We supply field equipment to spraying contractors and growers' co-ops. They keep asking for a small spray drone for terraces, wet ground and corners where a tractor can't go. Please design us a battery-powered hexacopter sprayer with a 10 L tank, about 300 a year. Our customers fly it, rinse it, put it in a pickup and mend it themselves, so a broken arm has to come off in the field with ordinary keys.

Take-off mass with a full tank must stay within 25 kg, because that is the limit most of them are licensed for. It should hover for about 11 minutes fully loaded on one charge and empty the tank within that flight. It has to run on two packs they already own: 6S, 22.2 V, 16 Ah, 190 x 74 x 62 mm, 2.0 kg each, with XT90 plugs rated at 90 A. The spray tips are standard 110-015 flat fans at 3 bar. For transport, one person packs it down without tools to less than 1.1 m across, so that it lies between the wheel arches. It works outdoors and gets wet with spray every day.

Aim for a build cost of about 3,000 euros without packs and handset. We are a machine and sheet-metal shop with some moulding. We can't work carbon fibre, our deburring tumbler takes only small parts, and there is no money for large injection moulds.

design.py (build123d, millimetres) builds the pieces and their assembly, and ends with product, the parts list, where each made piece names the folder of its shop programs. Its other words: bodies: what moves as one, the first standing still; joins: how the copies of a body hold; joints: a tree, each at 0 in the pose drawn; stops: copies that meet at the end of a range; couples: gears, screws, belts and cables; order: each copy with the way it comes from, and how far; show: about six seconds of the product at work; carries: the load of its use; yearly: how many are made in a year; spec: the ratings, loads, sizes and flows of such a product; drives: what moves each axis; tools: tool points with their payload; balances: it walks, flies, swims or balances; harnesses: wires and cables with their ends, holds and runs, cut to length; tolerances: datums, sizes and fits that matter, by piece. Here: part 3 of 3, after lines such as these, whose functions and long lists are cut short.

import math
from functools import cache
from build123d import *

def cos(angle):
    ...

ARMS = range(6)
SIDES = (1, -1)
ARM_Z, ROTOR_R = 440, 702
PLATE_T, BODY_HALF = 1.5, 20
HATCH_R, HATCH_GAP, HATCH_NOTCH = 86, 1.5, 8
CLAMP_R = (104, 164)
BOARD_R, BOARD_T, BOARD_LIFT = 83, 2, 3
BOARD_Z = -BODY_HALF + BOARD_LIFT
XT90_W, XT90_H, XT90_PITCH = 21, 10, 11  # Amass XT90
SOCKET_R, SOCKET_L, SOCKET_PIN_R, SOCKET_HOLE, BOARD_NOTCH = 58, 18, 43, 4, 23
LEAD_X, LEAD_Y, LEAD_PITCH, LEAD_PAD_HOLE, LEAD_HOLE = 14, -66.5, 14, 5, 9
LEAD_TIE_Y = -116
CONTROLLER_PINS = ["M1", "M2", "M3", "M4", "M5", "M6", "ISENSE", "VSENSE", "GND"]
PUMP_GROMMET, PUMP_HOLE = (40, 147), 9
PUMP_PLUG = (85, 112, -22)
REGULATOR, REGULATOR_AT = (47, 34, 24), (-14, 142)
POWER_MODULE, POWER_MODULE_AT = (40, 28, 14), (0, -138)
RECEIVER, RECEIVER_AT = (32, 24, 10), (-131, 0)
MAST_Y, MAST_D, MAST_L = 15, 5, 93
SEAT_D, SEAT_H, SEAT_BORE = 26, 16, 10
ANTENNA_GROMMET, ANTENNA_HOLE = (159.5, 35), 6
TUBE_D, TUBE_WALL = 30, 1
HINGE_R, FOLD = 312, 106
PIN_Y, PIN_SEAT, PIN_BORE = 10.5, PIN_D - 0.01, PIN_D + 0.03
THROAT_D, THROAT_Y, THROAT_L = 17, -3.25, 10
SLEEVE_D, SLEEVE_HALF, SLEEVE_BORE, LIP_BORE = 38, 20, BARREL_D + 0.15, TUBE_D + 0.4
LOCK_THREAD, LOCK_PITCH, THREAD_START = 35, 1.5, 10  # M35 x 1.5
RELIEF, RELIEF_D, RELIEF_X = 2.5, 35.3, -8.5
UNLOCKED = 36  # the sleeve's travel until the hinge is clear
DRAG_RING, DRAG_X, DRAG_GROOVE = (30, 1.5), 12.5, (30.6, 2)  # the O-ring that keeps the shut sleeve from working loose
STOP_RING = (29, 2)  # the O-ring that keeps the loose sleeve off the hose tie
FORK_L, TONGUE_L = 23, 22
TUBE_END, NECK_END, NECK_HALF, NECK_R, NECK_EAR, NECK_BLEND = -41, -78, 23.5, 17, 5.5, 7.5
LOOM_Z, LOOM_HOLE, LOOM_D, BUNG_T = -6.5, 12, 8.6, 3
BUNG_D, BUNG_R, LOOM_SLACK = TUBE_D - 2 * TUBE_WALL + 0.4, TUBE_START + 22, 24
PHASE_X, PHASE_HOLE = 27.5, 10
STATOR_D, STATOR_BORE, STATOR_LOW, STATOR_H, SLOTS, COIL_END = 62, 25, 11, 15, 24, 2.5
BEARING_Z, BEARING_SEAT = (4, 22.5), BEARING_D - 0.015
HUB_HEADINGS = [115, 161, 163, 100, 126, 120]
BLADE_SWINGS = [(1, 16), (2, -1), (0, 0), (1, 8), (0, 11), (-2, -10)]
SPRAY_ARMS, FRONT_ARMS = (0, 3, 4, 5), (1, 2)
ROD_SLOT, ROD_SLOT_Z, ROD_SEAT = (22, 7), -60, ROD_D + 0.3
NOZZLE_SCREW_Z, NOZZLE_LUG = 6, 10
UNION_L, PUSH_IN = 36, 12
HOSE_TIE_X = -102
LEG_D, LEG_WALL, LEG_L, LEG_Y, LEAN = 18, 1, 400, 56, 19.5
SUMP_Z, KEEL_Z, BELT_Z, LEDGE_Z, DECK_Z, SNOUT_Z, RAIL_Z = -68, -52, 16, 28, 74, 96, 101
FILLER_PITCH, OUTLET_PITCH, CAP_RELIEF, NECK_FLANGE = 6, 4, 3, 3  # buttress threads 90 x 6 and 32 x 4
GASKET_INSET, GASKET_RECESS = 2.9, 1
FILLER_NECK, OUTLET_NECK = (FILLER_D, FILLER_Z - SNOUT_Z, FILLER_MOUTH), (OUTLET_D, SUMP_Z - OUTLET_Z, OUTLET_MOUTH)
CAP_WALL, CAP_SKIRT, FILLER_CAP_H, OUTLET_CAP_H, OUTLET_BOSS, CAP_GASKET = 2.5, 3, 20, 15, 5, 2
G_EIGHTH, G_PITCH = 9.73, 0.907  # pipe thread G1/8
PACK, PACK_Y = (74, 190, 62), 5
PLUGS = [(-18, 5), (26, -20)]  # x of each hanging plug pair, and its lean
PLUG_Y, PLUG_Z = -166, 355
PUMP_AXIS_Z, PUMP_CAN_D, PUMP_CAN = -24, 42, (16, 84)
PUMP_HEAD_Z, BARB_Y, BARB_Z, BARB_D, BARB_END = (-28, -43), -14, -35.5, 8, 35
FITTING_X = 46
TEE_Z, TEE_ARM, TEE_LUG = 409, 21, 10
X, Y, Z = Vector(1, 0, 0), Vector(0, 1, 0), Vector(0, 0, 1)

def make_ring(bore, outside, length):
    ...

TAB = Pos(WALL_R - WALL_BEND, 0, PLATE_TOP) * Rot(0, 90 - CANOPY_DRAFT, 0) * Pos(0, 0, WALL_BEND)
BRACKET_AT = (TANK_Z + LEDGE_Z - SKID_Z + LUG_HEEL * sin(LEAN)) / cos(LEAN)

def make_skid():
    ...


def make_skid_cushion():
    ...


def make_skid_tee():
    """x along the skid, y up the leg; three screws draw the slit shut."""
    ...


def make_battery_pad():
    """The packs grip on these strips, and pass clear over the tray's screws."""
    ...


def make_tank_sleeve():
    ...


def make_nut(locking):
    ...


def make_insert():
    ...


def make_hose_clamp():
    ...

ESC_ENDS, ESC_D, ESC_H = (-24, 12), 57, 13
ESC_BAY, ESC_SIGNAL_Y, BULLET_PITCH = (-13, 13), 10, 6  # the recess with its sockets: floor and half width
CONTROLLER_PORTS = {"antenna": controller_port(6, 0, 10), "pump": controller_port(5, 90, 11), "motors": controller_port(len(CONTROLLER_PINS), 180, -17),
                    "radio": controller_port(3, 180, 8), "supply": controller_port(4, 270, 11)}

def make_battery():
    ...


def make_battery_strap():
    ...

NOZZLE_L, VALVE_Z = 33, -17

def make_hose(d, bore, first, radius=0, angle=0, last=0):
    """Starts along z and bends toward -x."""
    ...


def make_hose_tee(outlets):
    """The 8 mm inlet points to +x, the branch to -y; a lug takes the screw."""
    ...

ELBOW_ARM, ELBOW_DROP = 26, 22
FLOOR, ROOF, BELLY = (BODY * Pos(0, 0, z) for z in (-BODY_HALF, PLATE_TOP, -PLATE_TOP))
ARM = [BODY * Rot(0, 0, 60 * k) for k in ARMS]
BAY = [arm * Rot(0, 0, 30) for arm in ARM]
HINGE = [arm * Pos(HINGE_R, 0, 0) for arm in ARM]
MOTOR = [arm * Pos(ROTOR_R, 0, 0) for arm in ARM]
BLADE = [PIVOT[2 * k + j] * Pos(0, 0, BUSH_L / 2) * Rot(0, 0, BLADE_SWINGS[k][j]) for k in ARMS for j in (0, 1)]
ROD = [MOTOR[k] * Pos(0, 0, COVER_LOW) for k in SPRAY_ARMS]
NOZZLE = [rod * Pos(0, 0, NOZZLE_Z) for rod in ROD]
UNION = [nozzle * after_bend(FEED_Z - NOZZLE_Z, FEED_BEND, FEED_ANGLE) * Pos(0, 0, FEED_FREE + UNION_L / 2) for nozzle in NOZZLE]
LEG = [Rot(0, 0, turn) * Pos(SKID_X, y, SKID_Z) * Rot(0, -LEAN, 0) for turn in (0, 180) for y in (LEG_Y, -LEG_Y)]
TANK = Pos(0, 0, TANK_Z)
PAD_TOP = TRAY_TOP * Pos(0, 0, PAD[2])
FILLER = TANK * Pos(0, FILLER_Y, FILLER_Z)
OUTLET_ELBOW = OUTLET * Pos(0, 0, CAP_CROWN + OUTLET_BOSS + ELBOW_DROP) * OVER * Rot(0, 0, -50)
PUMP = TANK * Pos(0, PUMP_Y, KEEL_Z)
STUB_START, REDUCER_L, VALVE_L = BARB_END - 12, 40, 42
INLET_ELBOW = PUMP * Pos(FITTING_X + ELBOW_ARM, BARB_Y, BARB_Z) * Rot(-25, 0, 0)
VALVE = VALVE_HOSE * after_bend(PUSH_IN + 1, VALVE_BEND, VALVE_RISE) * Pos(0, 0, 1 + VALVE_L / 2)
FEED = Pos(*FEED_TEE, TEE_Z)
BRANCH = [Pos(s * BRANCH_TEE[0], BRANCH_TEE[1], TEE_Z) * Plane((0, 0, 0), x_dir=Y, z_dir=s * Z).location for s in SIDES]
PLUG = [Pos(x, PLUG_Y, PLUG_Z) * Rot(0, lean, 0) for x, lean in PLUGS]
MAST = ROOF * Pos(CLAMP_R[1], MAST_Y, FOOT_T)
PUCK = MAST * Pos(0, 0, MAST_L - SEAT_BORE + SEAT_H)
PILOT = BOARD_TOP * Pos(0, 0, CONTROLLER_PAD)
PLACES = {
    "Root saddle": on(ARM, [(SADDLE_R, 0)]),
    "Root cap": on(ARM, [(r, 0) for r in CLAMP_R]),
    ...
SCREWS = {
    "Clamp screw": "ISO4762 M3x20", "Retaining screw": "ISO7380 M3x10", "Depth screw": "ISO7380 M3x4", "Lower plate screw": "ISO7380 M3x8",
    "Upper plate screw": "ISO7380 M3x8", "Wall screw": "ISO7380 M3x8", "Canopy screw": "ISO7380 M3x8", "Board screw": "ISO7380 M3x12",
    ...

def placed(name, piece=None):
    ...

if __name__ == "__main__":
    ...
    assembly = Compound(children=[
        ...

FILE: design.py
        *placed("Skid tee", make_skid_tee()),  # Skid tee
        *placed("Tee screw"),  # Tee screw
        *placed("Tee bolt"),  # Tee bolt
        *placed("Tee nut", make_nut(False)),  # Tee nut
        *placed("Skid", make_skid()),  # Skid
        *placed("Skid cushion", make_skid_cushion()),  # Skid cushion
        *placed("Tank insert", make_insert()),  # Tank insert
        *placed("Tank sleeve", make_tank_sleeve()),  # Tank sleeve
        *placed("Tank washer", make_ring(6.4, 18, 1.6)),  # Tank washer
        *placed("Tank bolt"),  # Tank bolt
        *placed("Tray screw"),  # Tray screw
        *placed("Battery pad", make_battery_pad()),  # Battery pad
        *placed("Battery", make_battery()),  # Battery
        *placed("Battery strap", make_battery_strap()),  # Battery strap
        *placed("Pump screw"),  # Pump screw
        *placed("Pump hose", make_hose(12, BARB_D, FITTING_X + PUSH_IN - STUB_START)),  # Pump hose
        *placed("Hose clamp", make_hose_clamp()),  # Hose clamp
        *placed("Reducing tee", make_hose_tee(6)),  # Reducing tee
        *placed("Fitting screw"),  # Fitting screw
        *placed("Fitting nut", make_nut(True)),  # Fitting nut
    ])


# ---------------------------------------------------------------- product

def every(*names):
    return [f"{name}-{n + 1}" for name in names for n in range(len(PLACES.get(name, [0])))]


def share(k, *names, among=6):
    """The copies that belong to one arm, leg or nozzle."""
    return [copy for name in names for copy in every(name)[k * len(PLACES[name]) // among:(k + 1) * len(PLACES[name]) // among]]


def spot(frame, x=0, y=0, z=0):
    return [round(v, 3) for v in (frame * Pos(x, y, z)).position]


def way(frame, x=0, y=0, z=0):
    return [round(v, 6) for v in (frame * Pos(x, y, z)).position - frame.position]


def blade(k, j):
    return f"Blade {'CCW' if k % 2 else 'CW'}-{k // 2 * 2 + j + 1}"


def thread(male, d, pitch, start, end):
    return {"threads": [{"male": male, "d": d, "pitch": pitch, "from": start, "to": end}]}


def made(material, finish, *names):
    return {name: {"folder": name.lower().replace(" ", "_"), "material": material, "finish": finish} for name in names}


def bought(name, material, finish, grams, **more):
    return {"bought": name, "material": material, "finish": finish, "grams": grams, **more}


ANODISED, CARBON, BLACK = "#19191b anodised aluminium", "#202022 plastic", "#141415 plastic"
WOUND_STATOR = "outrunner motor stator 6215, wound, 24 slots, 180 rpm/V, 48 V, sensorless"
NOZZLE_UNIT = "flat fan nozzle 110-015 with screen, drip valve, bayonet cap and push-in port 6"
PUMP_UNIT = "diaphragm pump with brushed motor and suppression capacitors, 12 V 25 W, 3.5 L/min"
PIECES = {
    **made("aluminium 7075-T6", ANODISED, "Lower plate", "Upper plate"),
    **made("phenolic laminate", CARBON, "Hatch"),
    **made("aluminium 7075-T6", "#2c2c2e anodised aluminium", "Inner tube", "Outer tube", "Leg", "Drop rod", "Antenna mast"),
    **made("aluminium 7075-T6", ANODISED, "Hinge fork", "Hinge tongue", "Lock sleeve"),
    **made("aluminium 6061-T6", ANODISED, "Root saddle", "Root cap", "Motor mount", "Mount cap", "Mount cover",
           "Stator carrier", "Rotor bell", "Propeller hub", "Hub strap", "Rod root", "Leg socket", "Tank bracket", "Tank sleeve", "Skid", "Antenna foot", "Antenna seat"),
    **made("aluminium 6061-T6", "aluminium", "Bearing sleeve"),
    **made("aluminium 5052-H32", ANODISED, "Side wall", "Battery tray"),
    **made("stainless steel 303", "stainless steel", "Motor shaft", "Pivot bush"),
    **made("ASA", "#2fc41e plastic", "Canopy"),
    **made("PA6-GF30", "#2b2b2e plastic", "Blade CW", "Blade CCW"),
    **made("PA6-GF30", BLACK, "Skid tee"),
    **made("HDPE", "#ecebe6 plastic", "Tank"),
    **made("rubber EPDM", "black rubber", "Arm seal", "Loom bung", "End bung", "Cover gasket", "Battery pad", "Lip pad"),
    **made("foam", "#161616 foam", "Skid cushion", "Canopy gasket"),
    **made("FR4", BLACK, "Power board"),
    **made("silicone", "white rubber", "Filler gasket", "Outlet gasket"),
    "Green lamp lens": {"folder": "lamp_lens", "material": "PC", "finish": "#8fcf6a plastic"},
    "Red lamp lens": {"folder": "lamp_lens", "material": "PC", "finish": "#ee6a4a plastic"},
    **{name: {"bought": size, "material": "stainless steel 304", "finish": "stainless steel"} for name, size in {
        **SCREWS, "Depth nut": "DIN1587 M3", "Fitting nut": "ISO10511 M3", "Tee nut": "ISO4032 M3", "Clinch nut": "CLINCH M3"}.items()},
    "Hinge pin": {"bought": "ISO2338 4x20", "material": "stainless steel 420", "finish": "stainless steel"},
    "Shaft clip": bought("circlip DIN 471 8 x 0.8", "stainless spring steel 301", "stainless steel", 0.2, flexible=True),
    "Sleeve stop ring": {"bought": "ORING {}x{}".format(*STOP_RING), "material": "rubber EPDM", "finish": "black rubber"},
    "Sleeve drag ring": {"bought": "ORING {}x{}".format(*DRAG_RING), "material": "rubber EPDM", "finish": "black rubber"},
    "Tank insert": {"bought": "INSERT M3x6"},
    "Tank washer": bought("large washer 6.4 x 18 x 1.6 to ISO 7093", "stainless steel 304", "stainless steel", 2.8),
    "Filler neck": bought("spin-weld tank neck, buttress thread 90 x 6", "HDPE", "#ecebe6 plastic", 37),
    "Outlet neck": bought("spin-weld tank neck, buttress thread 32 x 4", "HDPE", "#ecebe6 plastic", 10),
    "Filler cap": bought("tank cap, buttress thread 90 x 6", "PP", BLACK, 31),
    "Outlet cap": bought("tank cap with a G1/8 port, buttress thread 32 x 4", "PP", BLACK, 7),
    "Strainer": bought("filler basket for a 90 mm neck", "PP", BLACK, 15),
    "Vent valve": bought("push-in duckbill vent valve for a 6 mm hole", "rubber FKM", "black rubber", 0.4),
    "Bearing spring": bought("wave spring 8.3 x 11, 3 turns, free height 4, solid 0.8, 30 N as fitted", "stainless spring steel 301", "stainless steel", 0.2),
    "Bearing outer ring": {"bought": "BEARING 698"},
    "Bearing inner ring": {"bought": "BEARING 698"},
    "Friction washer": bought("PTFE washer 10.2 x 16 x 0.5", "PTFE", BLACK, 0.2),
    "Wave washer": bought("wave spring washer 10.4 x 16 x 0.2, free height 1.3, 30 N as fitted", "stainless spring steel 301", "stainless steel", 0.25),
    "Board spacer": bought("nylon spacer 3.2 x 6 x 3", "PA6", BLACK, 0.1),
    "Hatch standoff": bought("hexagon standoff M3 x 35, female-female", "aluminium 6061-T6", ANODISED, 1.7,
                             threads=[thread(False, 3, 0.5, [0, 0, a], [0, 0, b])["threads"][0] for a, b in ((0, 8), (35, 25))]),
    "Leg standoff": bought("hexagon standoff M3 x 40, male-female", "stainless steel 304", "stainless steel", 6.8,
                           threads=[thread(male, 3, 0.5, [0, 0, a], [0, 0, b])["threads"][0] for male, a, b in ((True, 0, -8), (False, 40, 30))]),
    "Lead grommet": bought("grommet for a 9 mm hole and a 6 mm cable", "rubber EPDM", "black rubber", 0.5),
    "Antenna grommet": bought("grommet for a 6 mm hole", "rubber EPDM", "black rubber", 0.3),
    "Hole plug": bought("blind grommet for a 5 mm hole", "rubber EPDM", "black rubber", 0.1),
    "Pump grommet": bought("grommet for a 9 mm hole", "rubber EPDM", "black rubber", 0.5),
    "Phase grommet": bought("grommet for a 10 mm hole in a 3 mm panel", "silicone", "black rubber", 0.5),
    "Stator": bought(WOUND_STATOR, "electrical steel M270-35A", "blackened steel", 150),
    "Stator winding": bought(WOUND_STATOR, "copper", "copper", 70),
    "Magnet ring": bought("outrunner motor rotor ring 6215, 28 magnets", "mild steel S235", "steel", 104),
    "Motor controller": bought("potted field-oriented motor controller with isolated throttle input and position lamp, 12S 50 V 80 A", "aluminium 6061-T6", "#3a3d44 paint", 55),
    "Arm socket": bought("XT90 board socket, female, angled", "PA6", "#f2c230 plastic", 8),
    "Battery": bought("LiPo battery 6S 22.2 V 16 Ah, with protection board and thermistor", "PVC", "#1b1c1e plastic", 2000),
    "Battery strap": bought("hook-and-loop strap 20 x 500", "fabric", "black fabric", 9, flexible=True),
    "Flight controller": bought("flight controller with IMU and barometer, 5 V 2.5 W", "aluminium 6061-T6", "#55585e paint", 60),
    "Controller pad": bought("adhesive foam pad 40 x 54 x 3", "foam", "grey foam", 2),
    "Power module": bought("power module, 11 to 60 V in, 5 V 3 A out", "aluminium 6061-T6", "#55585e paint", 35),
    "Pump regulator": bought("pump speed regulator, 15 to 60 V in, 12 V 6 A out", "aluminium 6061-T6", "#303236 paint", 72),
    "Receiver": bought("radio receiver 2.4 GHz, 5 V 0.5 W", "ABS", BLACK, 12),
    "Satellite antenna": bought("GNSS antenna with receiver and compass, 5 V 0.5 W", "ASA", "#35363a plastic", 35),
    "Nozzle body": bought(NOZZLE_UNIT, "PA6-GF30", BLACK, 27, **thread(False, 3, 0.5, [-NOZZLE_LUG, 0, NOZZLE_SCREW_Z], [-ROD_SEAT / 2, 0, NOZZLE_SCREW_Z])),
    "Nozzle cap": bought(NOZZLE_UNIT, "acetal (POM)", "#12a070 plastic", 9),
    "Pump": bought(PUMP_UNIT, "PA6-GF30", BLACK, 215),
    "Pump head": bought(PUMP_UNIT, "PP", BLACK, 40),
    "Pump shaft": bought(PUMP_UNIT, "stainless steel 420", "steel", 85),
    "Nozzle hose": bought("PU hose 6 x 4, clear", "TPU", "clear", 2, tube=6),
    "Pump hose": bought("PU hose 12 x 8", "TPU", BLACK, 3, tube=12),
    "Hose clamp": bought("ear hose clamp 12", "stainless steel 304", "stainless steel", 1.2),
    "Valve hose": bought("PU hose 8 x 5, 35 long", "TPU", BLACK, 1.3, tube=8),
    "Link hose": bought("PU hose 8 x 5, 112 long", "TPU", BLACK, 4, tube=8),
    "Hose union": bought("push-in union 6", "PBT-GF30", BLACK, 5),
    "Reducing union": bought("push-in union 12-8", "PBT-GF30", BLACK, 11),
    "Non-return valve": bought("push-in non-return valve 8 with flange", "PBT-GF30", BLACK, 20),
    "Inlet elbow": bought("push-in elbow 12-8", "PBT-GF30", BLACK, 13),
    "Outlet elbow": bought("push-in elbow 8, G1/8 with its sealing ring", "PBT-GF30", BLACK, 12, **thread(True, G_EIGHTH, G_PITCH, [0, 0, ELBOW_DROP], [0, 0, ELBOW_DROP + 7])),
    "Equal tee": bought("push-in tee 8", "PBT-GF30", BLACK, 11),
    "Reducing tee": bought("push-in tee 8-6-6", "PBT-GF30", BLACK, 10),
}
PIECES["Hinge fork"] |= thread(True, LOCK_THREAD, LOCK_PITCH, [-THREAD_START, 0, 0], [-FORK_L, 0, 0])
PIECES["Lock sleeve"] |= thread(False, LOCK_THREAD, LOCK_PITCH, [-SLEEVE_HALF, 0, 0], [RELIEF_X - RELIEF, 0, 0])
for name, (d, height, _), cap_height, pitch in (("Filler", FILLER_NECK, FILLER_CAP_H, FILLER_PITCH), ("Outlet", OUTLET_NECK, OUTLET_CAP_H, OUTLET_PITCH)):
    PIECES[f"{name} neck"] |= thread(True, d, pitch, [0, 0, 0], [0, 0, NECK_FLANGE + CAP_RELIEF - height])
    PIECES[f"{name} cap"] |= thread(False, d, pitch, [0, 0, 0], [0, 0, cap_height - CAP_WALL - GASKET_RECESS - CAP_RELIEF])
PIECES["Outlet cap"]["threads"] += thread(False, G_EIGHTH, G_PITCH, [0, 0, OUTLET_CAP_H + OUTLET_BOSS], [0, 0, OUTLET_CAP_H - CAP_WALL])["threads"]

BODIES = {"frame": ["Lower plate-1"], "pump shaft": ["Pump shaft-1"], "filler cap": ["Filler cap-1", "Filler gasket-1", "Vent valve-1"]}
JOINS, JOINTS, STOPS, COUPLES, DRIVES = [], [], [], [], []
UNSCREWED = 360 * UNLOCKED / LOCK_PITCH
BLADE_STOPS = (146, 112)  # forward to the other blade, back to the bell


def join(kind, first, second):
    JOINS.extend([a, second[n * len(second) // len(first)], kind] for n, a in enumerate(first))


def along_arm(k):
    """The turn that lays a propeller along its arm."""
    return (60 * k - HUB_HEADINGS[k % 6] + 90) % 180 - 90

for k in ARMS:
    n, following = k + 1, (k + 1) % 6 + 1
    BODIES[f"arm {n}"] = share(k, "Hinge tongue", "Outer tube", "Sleeve stop ring", "Sleeve drag ring", "End bung", "Motor mount", "Mount cap", "Mount screw", "Clocking screw",
                               "Motor controller", "Phase grommet", "Cover gasket", "Mount cover", "Cover screw", "Stator carrier", "Carrier screw", "Stator", "Stator winding", "Bearing outer ring", "Bearing sleeve")
    BODIES[f"arm {n}"] += share(k, "Cross screw")[2:] + [every("Green lamp lens", "Red lamp lens")[k]]
    if k in SPRAY_ARMS:
        BODIES[f"arm {n}"] += share(SPRAY_ARMS.index(k), "Rod root", "Rod screw", "Drop rod", "Nozzle body", "Nozzle cap", "Nozzle screw", "Nozzle hose", "Hose union", among=4)
    else:
        BODIES[f"arm {n}"] += share(FRONT_ARMS.index(k), "Blanking screw", among=2)
    BODIES[f"sleeve {n}"] = share(k, "Lock sleeve")
    BODIES[f"rotor {n}"] = share(k, "Rotor bell", "Magnet ring", "Motor shaft", "Shaft clip", "Bearing spring", "Bearing inner ring", "Propeller hub", "Hub screw",
                                 "Pivot bush", "Friction washer", "Wave washer", "Hub strap", "Pivot bolt")
    JOINTS += [
        # Open, the sleeve holds the fold; only unlocked is it swung by hand
        {"name": f"fold {n}", "type": "hinge", "on": "frame", "moves": f"arm {n}", "at": spot(HINGE[k], y=PIN_Y), "axis": [0, 0, 1], "range": [0, FOLD], "holds_by": "hand",
         "after": {f"lock {n}.turn": UNSCREWED, f"lock {following}.turn": UNSCREWED, **{f"rotor {j % 6 + 1}": along_arm(j) for j in range(k, k + 3)}, f"fold {following}": 60}},
        # The sleeve rides on the arm and screws along the fork's thread; once off the thread it is spun on at the same pitch
        {"name": f"lock {n}", "type": "turn-slide", "on": f"arm {n}", "moves": f"sleeve {n}", "at": spot(HINGE[k]), "axis": way(HINGE[k], 1),
         "range": [0, UNLOCKED], "holds_by": share(k, "Sleeve drag ring", "Lock sleeve")},
        {"name": f"rotor {n}", "type": "hinge", "on": f"arm {n}", "moves": f"rotor {n}", "at": spot(MOTOR[k], z=STATOR_LOW), "axis": [0, 0, 1]}]
    STOPS += [{"joint": f"fold {n}", "at": at, "between": share(k, "Hinge tongue", "Hinge fork")} for at in (0, FOLD)]
    COUPLES.append({"follows": f"lock {n}.slide", "drive": f"lock {n}.turn", "ratio": LOCK_PITCH / 360, "between": share(k, "Lock sleeve", "Hinge fork")})
    DRIVES.append({"joint": f"rotor {n}", "by": share(k, "Stator", "Magnet ring"), "rated": 1.5, "peak": 3, "speed": 6300 * 6})
    for j, letter in enumerate("ab"):
        name, (left, right) = f"blade {n}{letter}", BLADE_STOPS[::1 if k % 2 else -1]
        BODIES[name] = [blade(k, j)]
        JOINTS.append({"name": name, "type": "hinge", "on": f"rotor {n}", "moves": name, "at": spot(BLADE[2 * k + j]), "axis": [0, 0, 1],
                       "range": [-right - BLADE_SWINGS[k][j], left - BLADE_SWINGS[k][j]], "holds_by": [share(k, "Wave washer")[j], blade(k, j)]})
JOINTS.append({"name": "pump", "type": "hinge", "on": "frame", "moves": "pump shaft", "at": spot(PUMP, z=PUMP_AXIS_Z), "axis": [0, 1, 0]})
JOINTS.append({"name": "filler", "type": "screw", "on": "frame", "moves": "filler cap", "at": spot(FILLER), "axis": [0, 0, 1], "pitch": FILLER_PITCH, "range": [0, 3 * 360], "comes_out": True})
DRIVES.append({"joint": "pump", "by": ["Pump-1", "Pump shaft-1"], "rated": 0.05, "peak": 0.15, "speed": 3000 * 6})


def join_all(kind, *pairs):
    for first, second in pairs:
        join(kind, every(first), every(second))


join_all("glue", ("Hinge fork", "Inner tube"), ("Hinge tongue", "Outer tube"), ("Stator", "Stator carrier"), ("Magnet ring", "Rotor bell"),
         ("Drop rod", "Rod root"), ("Battery pad", "Battery tray"), ("Lip pad", "Battery tray"), ("Canopy gasket", "Upper plate"),
         ("Antenna mast", "Antenna foot"), ("Antenna seat", "Antenna mast"))
join("glue", every("Green lamp lens", "Red lamp lens"), every("Mount cover"))
# Adhesive tape that peels off for service, heat-conducting under the motor controllers
join_all("glue", ("Motor controller", "Motor mount"), ("Controller pad", "Power board"), ("Flight controller", "Controller pad"), ("Pump regulator", "Lower plate"),
         ("Power module", "Lower plate"), ("Receiver", "Upper plate"), ("Satellite antenna", "Antenna seat"))
join_all("press", ("Hinge pin", "Hinge fork"), ("Motor shaft", "Rotor bell"), ("Clinch nut", "Side wall"), ("Arm seal", "Inner tube"), ("Skid cushion", "Skid"),
         ("Sleeve stop ring", "Outer tube"), ("Filler gasket", "Filler cap"), ("Pump hose", "Pump head"), ("Loom bung", "Inner tube"), ("End bung", "Outer tube"))
# The outer rings also take retaining compound; the inner rings are a push fit that the circlip keeps
join_all("press", ("Bearing outer ring", "Stator carrier"), ("Bearing inner ring", "Motor shaft"))
join_all("press", ("Tank insert", "Tank"))  # knurled, and melted in
# Push-in fittings hold their hoses by a collet and seal on an O-ring
join_all("press", ("Nozzle hose", "Nozzle body"), ("Hose union", "Nozzle hose"), ("Valve hose", "Reducing union"), ("Non-return valve", "Valve hose"), ("Link hose", "Equal tee"))
join("press", every("Inlet elbow", "Reducing union", "Link hose"), every("Pump hose") + ["Reducing tee-2"])
join_all("clamp", ("Root cap", "Inner tube"), ("Mount cap", "Outer tube"), ("Leg socket", "Leg"), ("Tank bracket", "Leg"), ("Skid tee", "Leg"), ("Skid tee", "Skid"),
         ("Hose clamp", "Pump hose"))
join("solder", every("Arm socket"), every("Power board"))
join("weld", every("Filler neck", "Outlet neck"), every("Tank"))
join("rests", every("Strainer"), every("Filler neck"))
for strapped in every("Battery"):
    join("tie", every("Battery strap"), [strapped])

ABOVE, BELOW = [0, 0, 1], [0, 0, -1]


def put(copies, side=ABOVE, travel=60):
    return {"put": copies, "from": side, "travel": travel}


def stack(side, *names, travel=60):
    return [put(every(name), side, travel) for name in names]


def group(name, first, *steps):
    return {"group": name, "steps": [{"put": first}, *steps]}


def drive_steps(k):
    """The motor is built on the bench, its bell balanced to G6.3 with putty in the skirt's groove, then screwed to its mount over the controller."""
    outer, inner = share(k, "Bearing outer ring"), share(k, "Bearing inner ring")
    return [group(f"bell {k + 1}", share(k, "Rotor bell"), put(share(k, "Magnet ring"), BELOW), put(share(k, "Motor shaft")), put(share(k, "Bearing spring"), BELOW)),
            group(f"drive {k + 1}", share(k, "Stator carrier"), put([outer[1], inner[1]], BELOW), put(share(k, "Stator", "Stator winding")),
                  # A tubular anvil reaches through the open carrier and backs the upper bearing's inner ring as the shaft goes in
                  put([f"@bell {k + 1}"]), put(share(k, "Bearing sleeve"), BELOW),
                  # The lower bearing is pressed on both rings at once, with the shaft's head on the anvil and the carrier's flange in a collet
                  put([outer[0], inner[0]], BELOW), put(share(k, "Shaft clip"), BELOW),
                  *[put(share(k, name), BELOW) for name in ("Motor mount", "Phase grommet", "Carrier screw", "Motor controller")])]


def arm_steps(k):
    out, screws = way(ARM[k], 1), share(k, "Cross screw")
    return [group(f"folding arm {k + 1}", share(k, "Hinge fork"), put(share(k, "Hinge tongue"), out), put(share(k, "Hinge pin")), put(share(k, "Inner tube"), way(ARM[k], -1)),
                  put(share(k, "Outer tube"), out), put(screws[0::2], way(ARM[k], y=1)), put(screws[1::2], way(ARM[k], y=-1)),
                  # The drag ring and the sleeve's bore take silicone grease
                  *[put(share(k, name), out, 400) for name in ("Sleeve drag ring", "Lock sleeve", "Sleeve stop ring")],
                  put(share(k, "Arm seal"), way(ARM[k], -1), 100), put(share(k, "Loom bung"), way(ARM[k], -1)), put(share(k, "End bung"), out)),
            put([f"@folding arm {k + 1}"], out, 120)]


def gear_steps(side):
    """Two legs with their brackets, tees and skid go up into the sockets as one."""
    frame = LEG[2 * side]

    def both(name):
        return share(side, name, among=2)

    return [group(f"gear {side + 1}", both("Skid"), *[put([tee], way(frame, y=s), 180) for tee, s in zip(both("Skid tee"), SIDES)], put(both("Leg"), way(frame, z=1)),
                  put(both("Tee screw") + both("Tee bolt"), way(frame, 1)), put(both("Tee nut"), way(frame, -1)),
                  *[put([cushion], [0, s, 0], 130) for cushion, s in zip(both("Skid cushion"), SIDES)],
                  put(both("Tank bracket"), way(frame, z=1), 180), put(both("Bracket pinch screw"), way(frame, y=1), 20)),
            put([f"@gear {side + 1}"], way(frame, z=-1)), put(both("Socket pinch screw"), way(frame, y=1), 20)]


def nozzle_steps(j):
    """The hose is pushed home in the nozzle's port below the rod's end, and drawn back up as the nozzle goes on."""
    def own(*names):
        return share(j, *names, among=4)

    return [group(f"nozzle {j + 1}", own("Drop rod"), {"put": own("Nozzle hose"), "in_place": "threaded"}, put(own("Nozzle body", "Nozzle cap"), BELOW),
                  put(own("Nozzle screw"), way(ROD[j], -1), 20), put(own("Hose union"), way(UNION[j], z=1), 20)), put([f"@nozzle {j + 1}"], BELOW)]


ORDER = [
    {"put": ["Lower plate-1"]}, put(every("Lead grommet", "Pump grommet")),
    *stack(ABOVE, "Root saddle"), put(every("Lower plate screw", "Depth screw", "Leg socket"), BELOW), *stack(ABOVE, "Depth nut", "Socket screw", "Leg standoff"),
    group("tees", ["Link hose-1"], put(["Equal tee-1"], [0, 1, 0]), put(["Reducing tee-2"], [0, -1, 0])), put(["@tees"], BELOW), put(["Reducing tee-1"], BELOW),
    *stack(ABOVE, "Fitting screw"), *stack(BELOW, "Fitting nut"),
    group("board", ["Power board-1"], put(every("Arm socket"))), *stack(ABOVE, "Board spacer"), put(["@board"]), *stack(ABOVE, "Hatch standoff"), *stack(BELOW, "Board screw"),
    *gear_steps(0), *gear_steps(1),
    *[step for k in ARMS for step in arm_steps(k)], *stack(ABOVE, "Root cap", "Clamp screw", "Retaining screw"),
    group("filler cap", ["Filler cap-1"], put(["Filler gasket-1"], BELOW), put(["Vent valve-1"])), group("outlet cap", ["Outlet cap-1"], put(["Outlet gasket-1"])),
    group("tray", ["Battery tray-1"], put(every("Battery pad")), put(["Lip pad-1"]), {"put": every("Battery strap"), "in_place": "threaded"}),
    group("tank", ["Tank-1"], *[put(share(j, "Tank insert", among=4), way(PLACES["Tank insert"][4 * j], z=1)) for j in range(4)],
          put(["@tray"]), *stack(ABOVE, "Tray screw", "Filler neck", "Strainer"), put(["@filler cap"]),
          put(["Outlet neck-1"], BELOW), put(["@outlet cap"], BELOW), put(["Outlet elbow-1"], BELOW)),
    # The brackets are only nipped up until the tank's bolts have drawn them into line
    put(["@tank"], BELOW, 400), *stack(BELOW, "Tank sleeve", "Tank washer", "Tank bolt"),
    *[step for k in ARMS for step in [*drive_steps(k), put([f"@drive {k + 1}"], way(ARM[k], 1)), put(share(k, "Clocking screw"), way(ARM[k], y=1), 20)]],
    *stack(ABOVE, "Mount cap", "Mount screw"),
    *stack(BELOW, "Cover gasket", "Mount cover", "Cover screw", "Blanking screw"), put(every("Green lamp lens", "Red lamp lens"), BELOW),
    put(every("Pump", "Pump head", "Pump shaft"), BELOW), *stack(BELOW, "Pump screw"),
    *[put([copy], [s, 0, 0], 20) for name in ("Pump hose", "Hose clamp") for copy, s in zip(every(name), SIDES)],
    put(["Inlet elbow-1"], [1, 0, 0], 20), *stack([-1, 0, 0], "Reducing union", "Valve hose", travel=20),
    put(["Non-return valve-1"], way(VALVE, z=1), 20),
    *stack(BELOW, "Rod root", "Rod screw"), *[step for j in range(4) for step in nozzle_steps(j)],
    *stack(ABOVE, "Pump regulator", "Power module", "Controller pad", "Flight controller", "Upper plate", "Upper plate screw"),
    *[step for k in ARMS for step in (group(f"wall {k + 1}", share(k, "Side wall"), put(share(k, "Clinch nut"), way(BAY[k] * TAB, z=-1))), put([f"@wall {k + 1}"], way(BAY[k], 1)))],
    *[put(share(k, "Wall screw"), way(ARM[k], 1), 20) for k in ARMS],
    *stack(ABOVE, "Antenna grommet", "Hole plug", "Canopy gasket", "Antenna foot", "Foot screw", "Antenna mast", "Antenna seat", "Satellite antenna", "Receiver", "Hatch", "Hatch screw"),
    {"put": ["Canopy-1"], "path": [[0, 0, 22], [-40, 0, 0], [0, 0, 120]]}, *[put(share(k, "Canopy screw"), way(BAY[k] * TAB, z=1), 20) for k in ARMS],
    # The two blades of a propeller are paired by static moment to 0.1%, and it is trimmed on a balancing arbor
    *stack(ABOVE, "Propeller hub", "Hub screw", "Pivot bush", "Friction washer", "Blade CW", "Blade CCW", "Wave washer", "Hub strap", "Pivot bolt"),
    *[put([pack], [0, -1, 0], 300) for pack in every("Battery")],
]


# ---------------------------------------------------------------- wiring
# Rails: VBAT 44.4 V (50.4 V full), 65 A in a full hover, from two 6S packs in series (MID). No fuse may cut the flight supply: a shunt lies in its plus lead
#        (VPACK), and by its signal ISENSE the flight controller holds lasting draw to the plugs' 90 A, with more only for seconds.
#        VPUMP (3 A fuse) feeds the pump regulator, which gives 12 V, 2.1 A to the pump, and tells an empty tank (TANK_WET) by the fall of that current.
#        VAUX (2 A fuse) feeds the power module, which gives 5 V, 0.7 A to flight controller, receiver and antenna.
# Each motor: 80 A controller in its mount, 11 A in hover and 50 A at full throttle, by its arm loom; throttle M1 to M6 through the board.
#        The controller limits its own current; each phase carries 16 A in hover and 23 A at the rated torque.
# Stopping: the radio disarms the motors, and pulling either battery plug cuts every drive.

def end(copy, by, frame, at, out, row=None, **more):
    return {"on": copy, "by": by, "at": spot(frame, *at), "out": way(frame, *out), **({"row": way(frame, *row)} if row else {}), **more}


def socket(ref, **more):
    return {"board": "Power board-1", "ref": ref, **more}


def port(name):
    pins, frame = CONTROLLER_PORTS[name]
    return end("Flight controller-1", f"JST GH {pins}", PILOT * frame, (0, 0, 0), Z, X)


def hold(kind, copy, frame, at, along):
    return {kind: copy, "at": spot(frame, *at), "along": way(frame, *along)}


def leg_tie(leg, side, d, z):
    return hold("tie", f"Leg-{leg + 1}", LEG[leg], (0, side * (LEG_D + d) / 2, z), Z)


def harness(name, after, first, second, via, wires=(), holds=None, cover=None, **more):
    """Two ends; wires are (net, pin at the first, pin at the second, size and colour, amps)."""
    return {"name": name, "after": after, "ends": {"a": first, "b": second}, "holds": holds or {}, "runs": [{"via": ["a", *via, "b"]} | ({"cover": cover} if cover else {})],
            "wires": [[net, f"a.{a}", f"b.{b}", size, amps] for net, a, b, size, amps in wires], **more}


def hose(name, after, d, first, second, via, holds=None):
    """Its ends are (fitting, frame, way of the port, reach)."""
    ends = [end(copy, "fitting", frame, side * reach, side) for copy, frame, side, reach in (first, second)]
    return harness(name, after, *ends, via, holds=holds, cables=[{"kind": "black PU hose", "d": d, "from": "a", "to": "b"}])


def arm_loom(k):
    """Made and tested on the bench. Its slim motor ends are drawn through the bare arm from the root; the bungs are then slid along it into the tubes."""
    n, (floor, _) = k + 1, ESC_BAY
    at_board = {"after": f"@folding arm {n}", "keyed": f"marked M{n}, and too short for any other socket"}
    controller, at_drive = f"Motor controller-{n}", {"after": f"@drive {n}"}
    return {"name": f"Arm loom {n}", "after": f"Arm seal-{n}",
            "ends": {"supply": end(controller, "bullet", MOTOR[k], (floor, 0, LOOM_Z), -X, Y, pitch=BULLET_PITCH, mm2=4, keyed="pin on minus, socket on plus", **at_drive),
                     "signal": end(controller, "JST GH 2", MOTOR[k], (floor, ESC_SIGNAL_Y, LOOM_Z), -X, Z, **at_drive), "throttle": socket(f"J{k + 11}", **at_board),
                     "power": end(f"Arm socket-{n}", "XT90", ARM[k], (SOCKET_R, 0, BOARD_Z + BOARD_T + XT90_H / 2), X, Y, **at_board)},
            "holds": {"outer": hold("by", f"End bung-{n}", MOTOR[k], (TUBE_END, 0, LOOM_Z), X) | {"after": f"End bung-{n}"},
                      "inner": hold("by", f"Loom bung-{n}", ARM[k], (BUNG_R - BUNG_T / 2, 0, LOOM_Z), X) | {"after": f"Loom bung-{n}"}},
            "runs": [["supply", 14, "outer"], ["signal", 28, "outer"],
                     {"via": ["outer", ROTOR_R + TUBE_END - BUNG_R + LOOM_SLACK, spot(HINGE[k], y=THROAT_Y), "inner"], "cover": "braid"},
                     ["inner", 38, "power"], ["inner", 78, spot(ARM[k], 90, 5, 0), spot(ARM[k], 54, 14, 2), "throttle"]],
            "wires": [["VBAT", "supply.1", "power.1", "AWG12 silicone red", 18], ["GND", "supply.2", "power.2", "AWG12 silicone black", 18],
                      [f"M{n}", "signal.1", "throttle.1", "AWG26 white", 0.01], ["GND", "signal.2", "throttle.3", "AWG26 black", 0.01]]}


def phase_leads(k):
    """The three leads are bedded in silicone where they pass their grommet."""
    return harness(f"Phases {k + 1}", f"Motor controller-{k + 1}", end(f"Stator winding-{k + 1}", "lead", MOTOR[k], (PHASE_X, 0, STATOR_LOW - COIL_END - 1), -Z, Y, pitch=3.7),
                   end(f"Motor controller-{k + 1}", "solder", MOTOR[k], (ESC_ENDS[1], 0, -8), X, Y, pitch=5), [25],
                   [(f"{phase}{k + 1}", n + 1, n + 1, f"AWG14 silicone {colour}", 23) for n, (phase, colour) in enumerate(zip("UVW", ("blue", "yellow", "orange")))])


def battery_leads(j):
    """From the board to an XT90 pair that hangs behind the packs, and on to the pack. The pack's half is the anti-spark kind."""
    s, (plus, minus), pack = (-1, 1)[j], (("VPACK", "MID"), ("MID", "GND"))[j], f"Battery-{j + 1}"
    wires = [(plus, 1, 1, "AWG8 silicone red", 65), (minus, 2, 2, "AWG8 silicone black", 65)]

    def plug(side, other):
        return {"by": "XT90", "at": spot(PLUG[j]), "out": way(PLUG[j], z=side), "row": way(PLUG[j], 1), "mates": f"{other} {j + 1}.b",
                "amps": 90, "fitted_in_place": True, "keyed": "alike: either pack may take either place"}

    pads = [socket(ref, out=BELOW, after="Arm socket-1") for ref in (("J8", "J19"), ("J18", "J7"))[j]]
    near, far = ("plus", "minus")[::s]
    return [{"name": f"Supply {j + 1}", "after": pack, "ends": {"plus": pads[0], "minus": pads[1], "b": plug(1, "Pack")},
             "holds": {"relief": hold("tie", "Lower plate-1", BELLY, (s * LEAD_X, LEAD_TIE_Y, -7.2), Y)},
             "runs": [[near, 58, [s * (LEAD_X + 2), -92, 403], "relief"], [far, 82, [s * (LEAD_X - 2), -80, 396], "relief"], ["relief", 74, "b"]],
             "wires": [[net, f"{pad}.1", f"b.{pin}", size, amps] for pad, (net, _, pin, size, amps) in zip(("plus", "minus"), wires)]},
            harness(f"Pack {j + 1}", pack, end(pack, "lead", PAD_TOP, (s * (PACK[0] - 16), PACK_Y - PACK[1] / 2, 38), -Y, Z), plug(-1, "Supply"),
                    [140, [s * 58, -150, 345], [PLUGS[j][0] + s * 22, PLUG_Y, 315]], wires)]


def pump_plug(side, other):
    """The sealed pair at which the tank's wiring parts from the airframe's."""
    return {"by": "Superseal 2", "at": spot(BELLY, *PUMP_PLUG), "out": [side, 0, 0], "row": [0, 1, 0], "mates": other, "fitted_in_place": True}


def arm_tie(k, tube, radius):
    return hold("tie", f"{tube}-{k + 1}", ARM[k], (radius, 0, -TUBE_D / 2 - 3), X)


def spray_hose(j, tee, side, *via, **ties):
    k = SPRAY_ARMS[j]
    return hose(f"Spray hose {j + 1}", f"@nozzle {j + 1}", 6, (f"Reducing tee-{tee + 1}", BRANCH[tee], side, TEE_ARM), (f"Hose union-{j + 1}", UNION[j], Z, UNION_L / 2),
                [*via, "tip", 54], ties | {"tip": arm_tie(k, "Outer tube", ROTOR_R + HOSE_TIE_X)})


REGULATOR_FRAME, MODULE_FRAME, AVIONICS = FLOOR * Pos(REGULATOR_AT), FLOOR * Pos(POWER_MODULE_AT), "Flight controller-1"
PUMP_WIRES = [("PUMP+", 1, 1, "AWG20 silicone red", 2.1), ("PUMP-", 2, 2, "AWG20 silicone black", 2.1)]
HARNESSES = [
    *map(arm_loom, ARMS), *map(phase_leads, ARMS), *battery_leads(0), *battery_leads(1),
    harness("Throttles", AVIONICS, port("motors"), socket("J17"), [42], [(net, n + 1, n + 1, "AWG28 " + ("black" if net == "GND" else "white"), 0.01) for n, net in enumerate(CONTROLLER_PINS)]),
    harness("Module supply", AVIONICS, end("Power module-1", "lead", MODULE_FRAME, (-10, POWER_MODULE[1] / 2, 9), Y, X), socket("J10"), [115, [-14, -85, 445], [-40, -52, 454]],
            [("VAUX", 1, 2, "AWG20 silicone red", 0.15), ("GND", 2, 1, "AWG20 silicone black", 0.15)]),
    harness("Controller supply", AVIONICS, end("Power module-1", "lead", MODULE_FRAME, (10, POWER_MODULE[1] / 2, 9), Y, X), port("supply"), [100, [11, -76, 440]],
            [(net, n + 1, n + 1, "AWG26 " + ("black" if net == "GND" else "red"), 0.35) for n, net in enumerate(("+5V", "+5V", "GND", "GND"))]),
    harness("Regulator supply", AVIONICS, end("Pump regulator-1", "lead", REGULATOR_FRAME, (17, -REGULATOR[1] / 2, 10), -Y, X), socket("J9"), [34],
            [("GND", 1, 1, "AWG18 silicone black", 0.7), ("VPUMP", 2, 2, "AWG18 silicone red", 0.7)]),
    harness("Pump signal", AVIONICS, end("Pump regulator-1", "lead", REGULATOR_FRAME, (3, -REGULATOR[1] / 2, 18), -Y, X), port("pump"), [100, [-11, 76, 440]],
            [("PUMP_PWM", 1, 1, "AWG26 white", 0.01), ("TANK_WET", 2, 2, "AWG26 yellow", 0.01), ("GND", 3, 5, "AWG26 black", 0.01)], cover="twisted"),
    harness("Pump lead", AVIONICS, end("Pump regulator-1", "lead", REGULATOR_FRAME, (REGULATOR[0] / 2, PUMP_GROMMET[1] - REGULATOR_AT[1], 19), X, Y),
            pump_plug(-1, "Pump tail.a"), [42, "grommet", 64, spot(BELLY, 44, 130, -20)], PUMP_WIRES,
            {"grommet": hold("by", "Pump grommet-1", BELLY, (*PUMP_GROMMET, PLATE_T / 2), Z)}, "sleeve"),
    harness("Pump tail", "Pump screw-1", pump_plug(1, "Pump lead.b"), end("Pump-1", "lead", PUMP, (PUMP_CAN_D / 2 * cos(30), PUMP_CAN[0] + 6, PUMP_AXIS_Z + PUMP_CAN_D / 4), X, Y),
            [90, "upper", 105, spot(LEG[0], y=18, z=BRACKET_AT + 10), "lower", 250, [180, 76, 215], [150, 30, 186], [105, -25, 168]], PUMP_WIRES,
            {"upper": leg_tie(0, 1, 4.4, 345), "lower": leg_tie(0, 1, 4.4, 245)}, "sleeve"),
    harness("Radio", "Receiver-1", end("Receiver-1", "lead", ROOF * Pos(RECEIVER_AT), (RECEIVER[0] / 2, 0, 7), X, Y), port("radio"), [105, spot(ROOF, 3 - HATCH_R, 0, -1), [-55, -8, 446]],
            [("+5V", 1, 1, "AWG28 red", 0.1), ("SBUS", 2, 2, "AWG28 white", 0.01), ("GND", 3, 3, "AWG28 black", 0.1)], cover="twisted"),
    harness("Antenna lead", "Satellite antenna-1", end("Satellite antenna-1", "lead", PUCK, (0, SEAT_D / 2 + 3, 0), -Z, X), port("antenna") | {"fitted_in_place": True},
            [36, "mast", 38, "foot", 42, "grommet", 158, [140, 35, 446], [CLAMP_R[0], 35, 446], [66, 20, 452]],
            [(net, n + 1, n + 1, f"AWG28 {colour}", 0.1) for n, (net, colour) in enumerate(zip(("+5V", "TX", "RX", "SCL", "SDA", "GND"), ("red", "yellow", "green", "blue", "white", "black")))],
            {name: hold("tie", "Antenna mast-1", MAST, (0, MAST_D / 2 + 1.8, z), Z) for name, z in (("mast", 67), ("foot", 30))}
            | {"grommet": hold("by", "Antenna grommet-1", ROOF, (*ANTENNA_GROMMET, -PLATE_T / 2), Z)}, "sleeve"),
    hose("Suction hose", "Inlet elbow-1", 8, ("Outlet elbow-1", OUTLET_ELBOW, X, TEE_ARM), ("Inlet elbow-1", INLET_ELBOW, Y, ELBOW_ARM), [158]),
    hose("Delivery hose", "Non-return valve-1", 8, ("Non-return valve-1", VALVE, Z, VALVE_L / 2), ("Equal tee-1", FEED, -X, TEE_ARM),
         [195, [-168, -72, 195], [-176, -40, 245], "leg", 130, [-128, -22, 392]], {"leg": leg_tie(2, -1, 8, 322)}),
    hose("Cross hose", "Fitting nut-1", 8, ("Equal tee-1", FEED, X, TEE_ARM), ("Reducing tee-1", BRANCH[0], X, TEE_ARM), [188, [40, -40, TEE_Z]]),
    spray_hose(0, 0, -Y, 196, "root", 393, spot(HINGE[0], z=-34), root=arm_tie(0, "Inner tube", 213)), spray_hose(1, 1, -Y, 529, [-330, -70, 398]),
    spray_hose(2, 1, -X, 433, spot(HINGE[4], y=30, z=-30)), spray_hose(3, 0, -X, 432, spot(HINGE[5], y=-30, z=-26)),
]


def spin(turns):
    return {f"rotor {k + 1}": along_arm(k) + (360 if k % 2 else -360) * turns for k in ARMS}


def all_arms(joint, value):
    return {joint.format(k + 1): value for k in ARMS}


product = {
    "name": "Agricultural spraying hexacopter drone, 10 L",
    "yearly": 300,
    "pieces": PIECES,
    "bodies": BODIES,
    "joins": JOINS,
    "joints": JOINTS,
    "stops": STOPS,
    "couples": COUPLES,
    "drives": DRIVES,
    "tools": [{"on": "Tank-1", "at": spot(TANK, z=BELT_Z), "payload_kg": 10}],
    "balances": True,
    "carries": [{"on": ["Tank-1"], "newtons": 100}],
    "tolerances": {"Stator carrier": {"features": [{"at": [BEARING_SEAT / 2, 0, sum(BEARING_Z) / 2], "size": "JS7"}]}},
    "harnesses": HARNESSES,
    "order": ORDER,
    "show": [{"move": {**spin(1), **{f"blade {k + 1}{letter}": -BLADE_SWINGS[k][j] for k in ARMS for j, letter in enumerate("ab")}}, "seconds": 1},
             {"move": {**spin(4), "pump": 1080}, "seconds": 2.5, "steady": True},
             {"move": all_arms("lock {}.turn", UNSCREWED), "seconds": 1.2},
             {"move": all_arms("fold {}", FOLD), "seconds": 1.8}],
    "spec": {"grams": 14700,
             "volts": 44.4, "watts": 2900, "run_hours": 0.18, "use": "outdoor, wet", "rpm": 4000,
             "loads": [{"on": "Motor mount-1", "newtons": 110, "way": ABOVE, "at": spot(MOTOR[0])}],  # full thrust
             "flows": [{"of": "water", "bar": 0, "in": spot(TANK), "out": spot(OUTLET_ELBOW, TEE_ARM - 2), "bore": 3.5},
                       {"of": "water", "bar": 3, "in": spot(INLET_ELBOW, y=ELBOW_ARM - 2), "out": spot(VALVE, z=VALVE_L / 2 - 2), "bore": 3.5},
                       {"of": "water", "bar": 3, "in": spot(UNION[0], z=UNION_L / 2 - 2), "out": spot(NOZZLE[0], z=-NOZZLE_L - 22), "bore": 1}]},
}
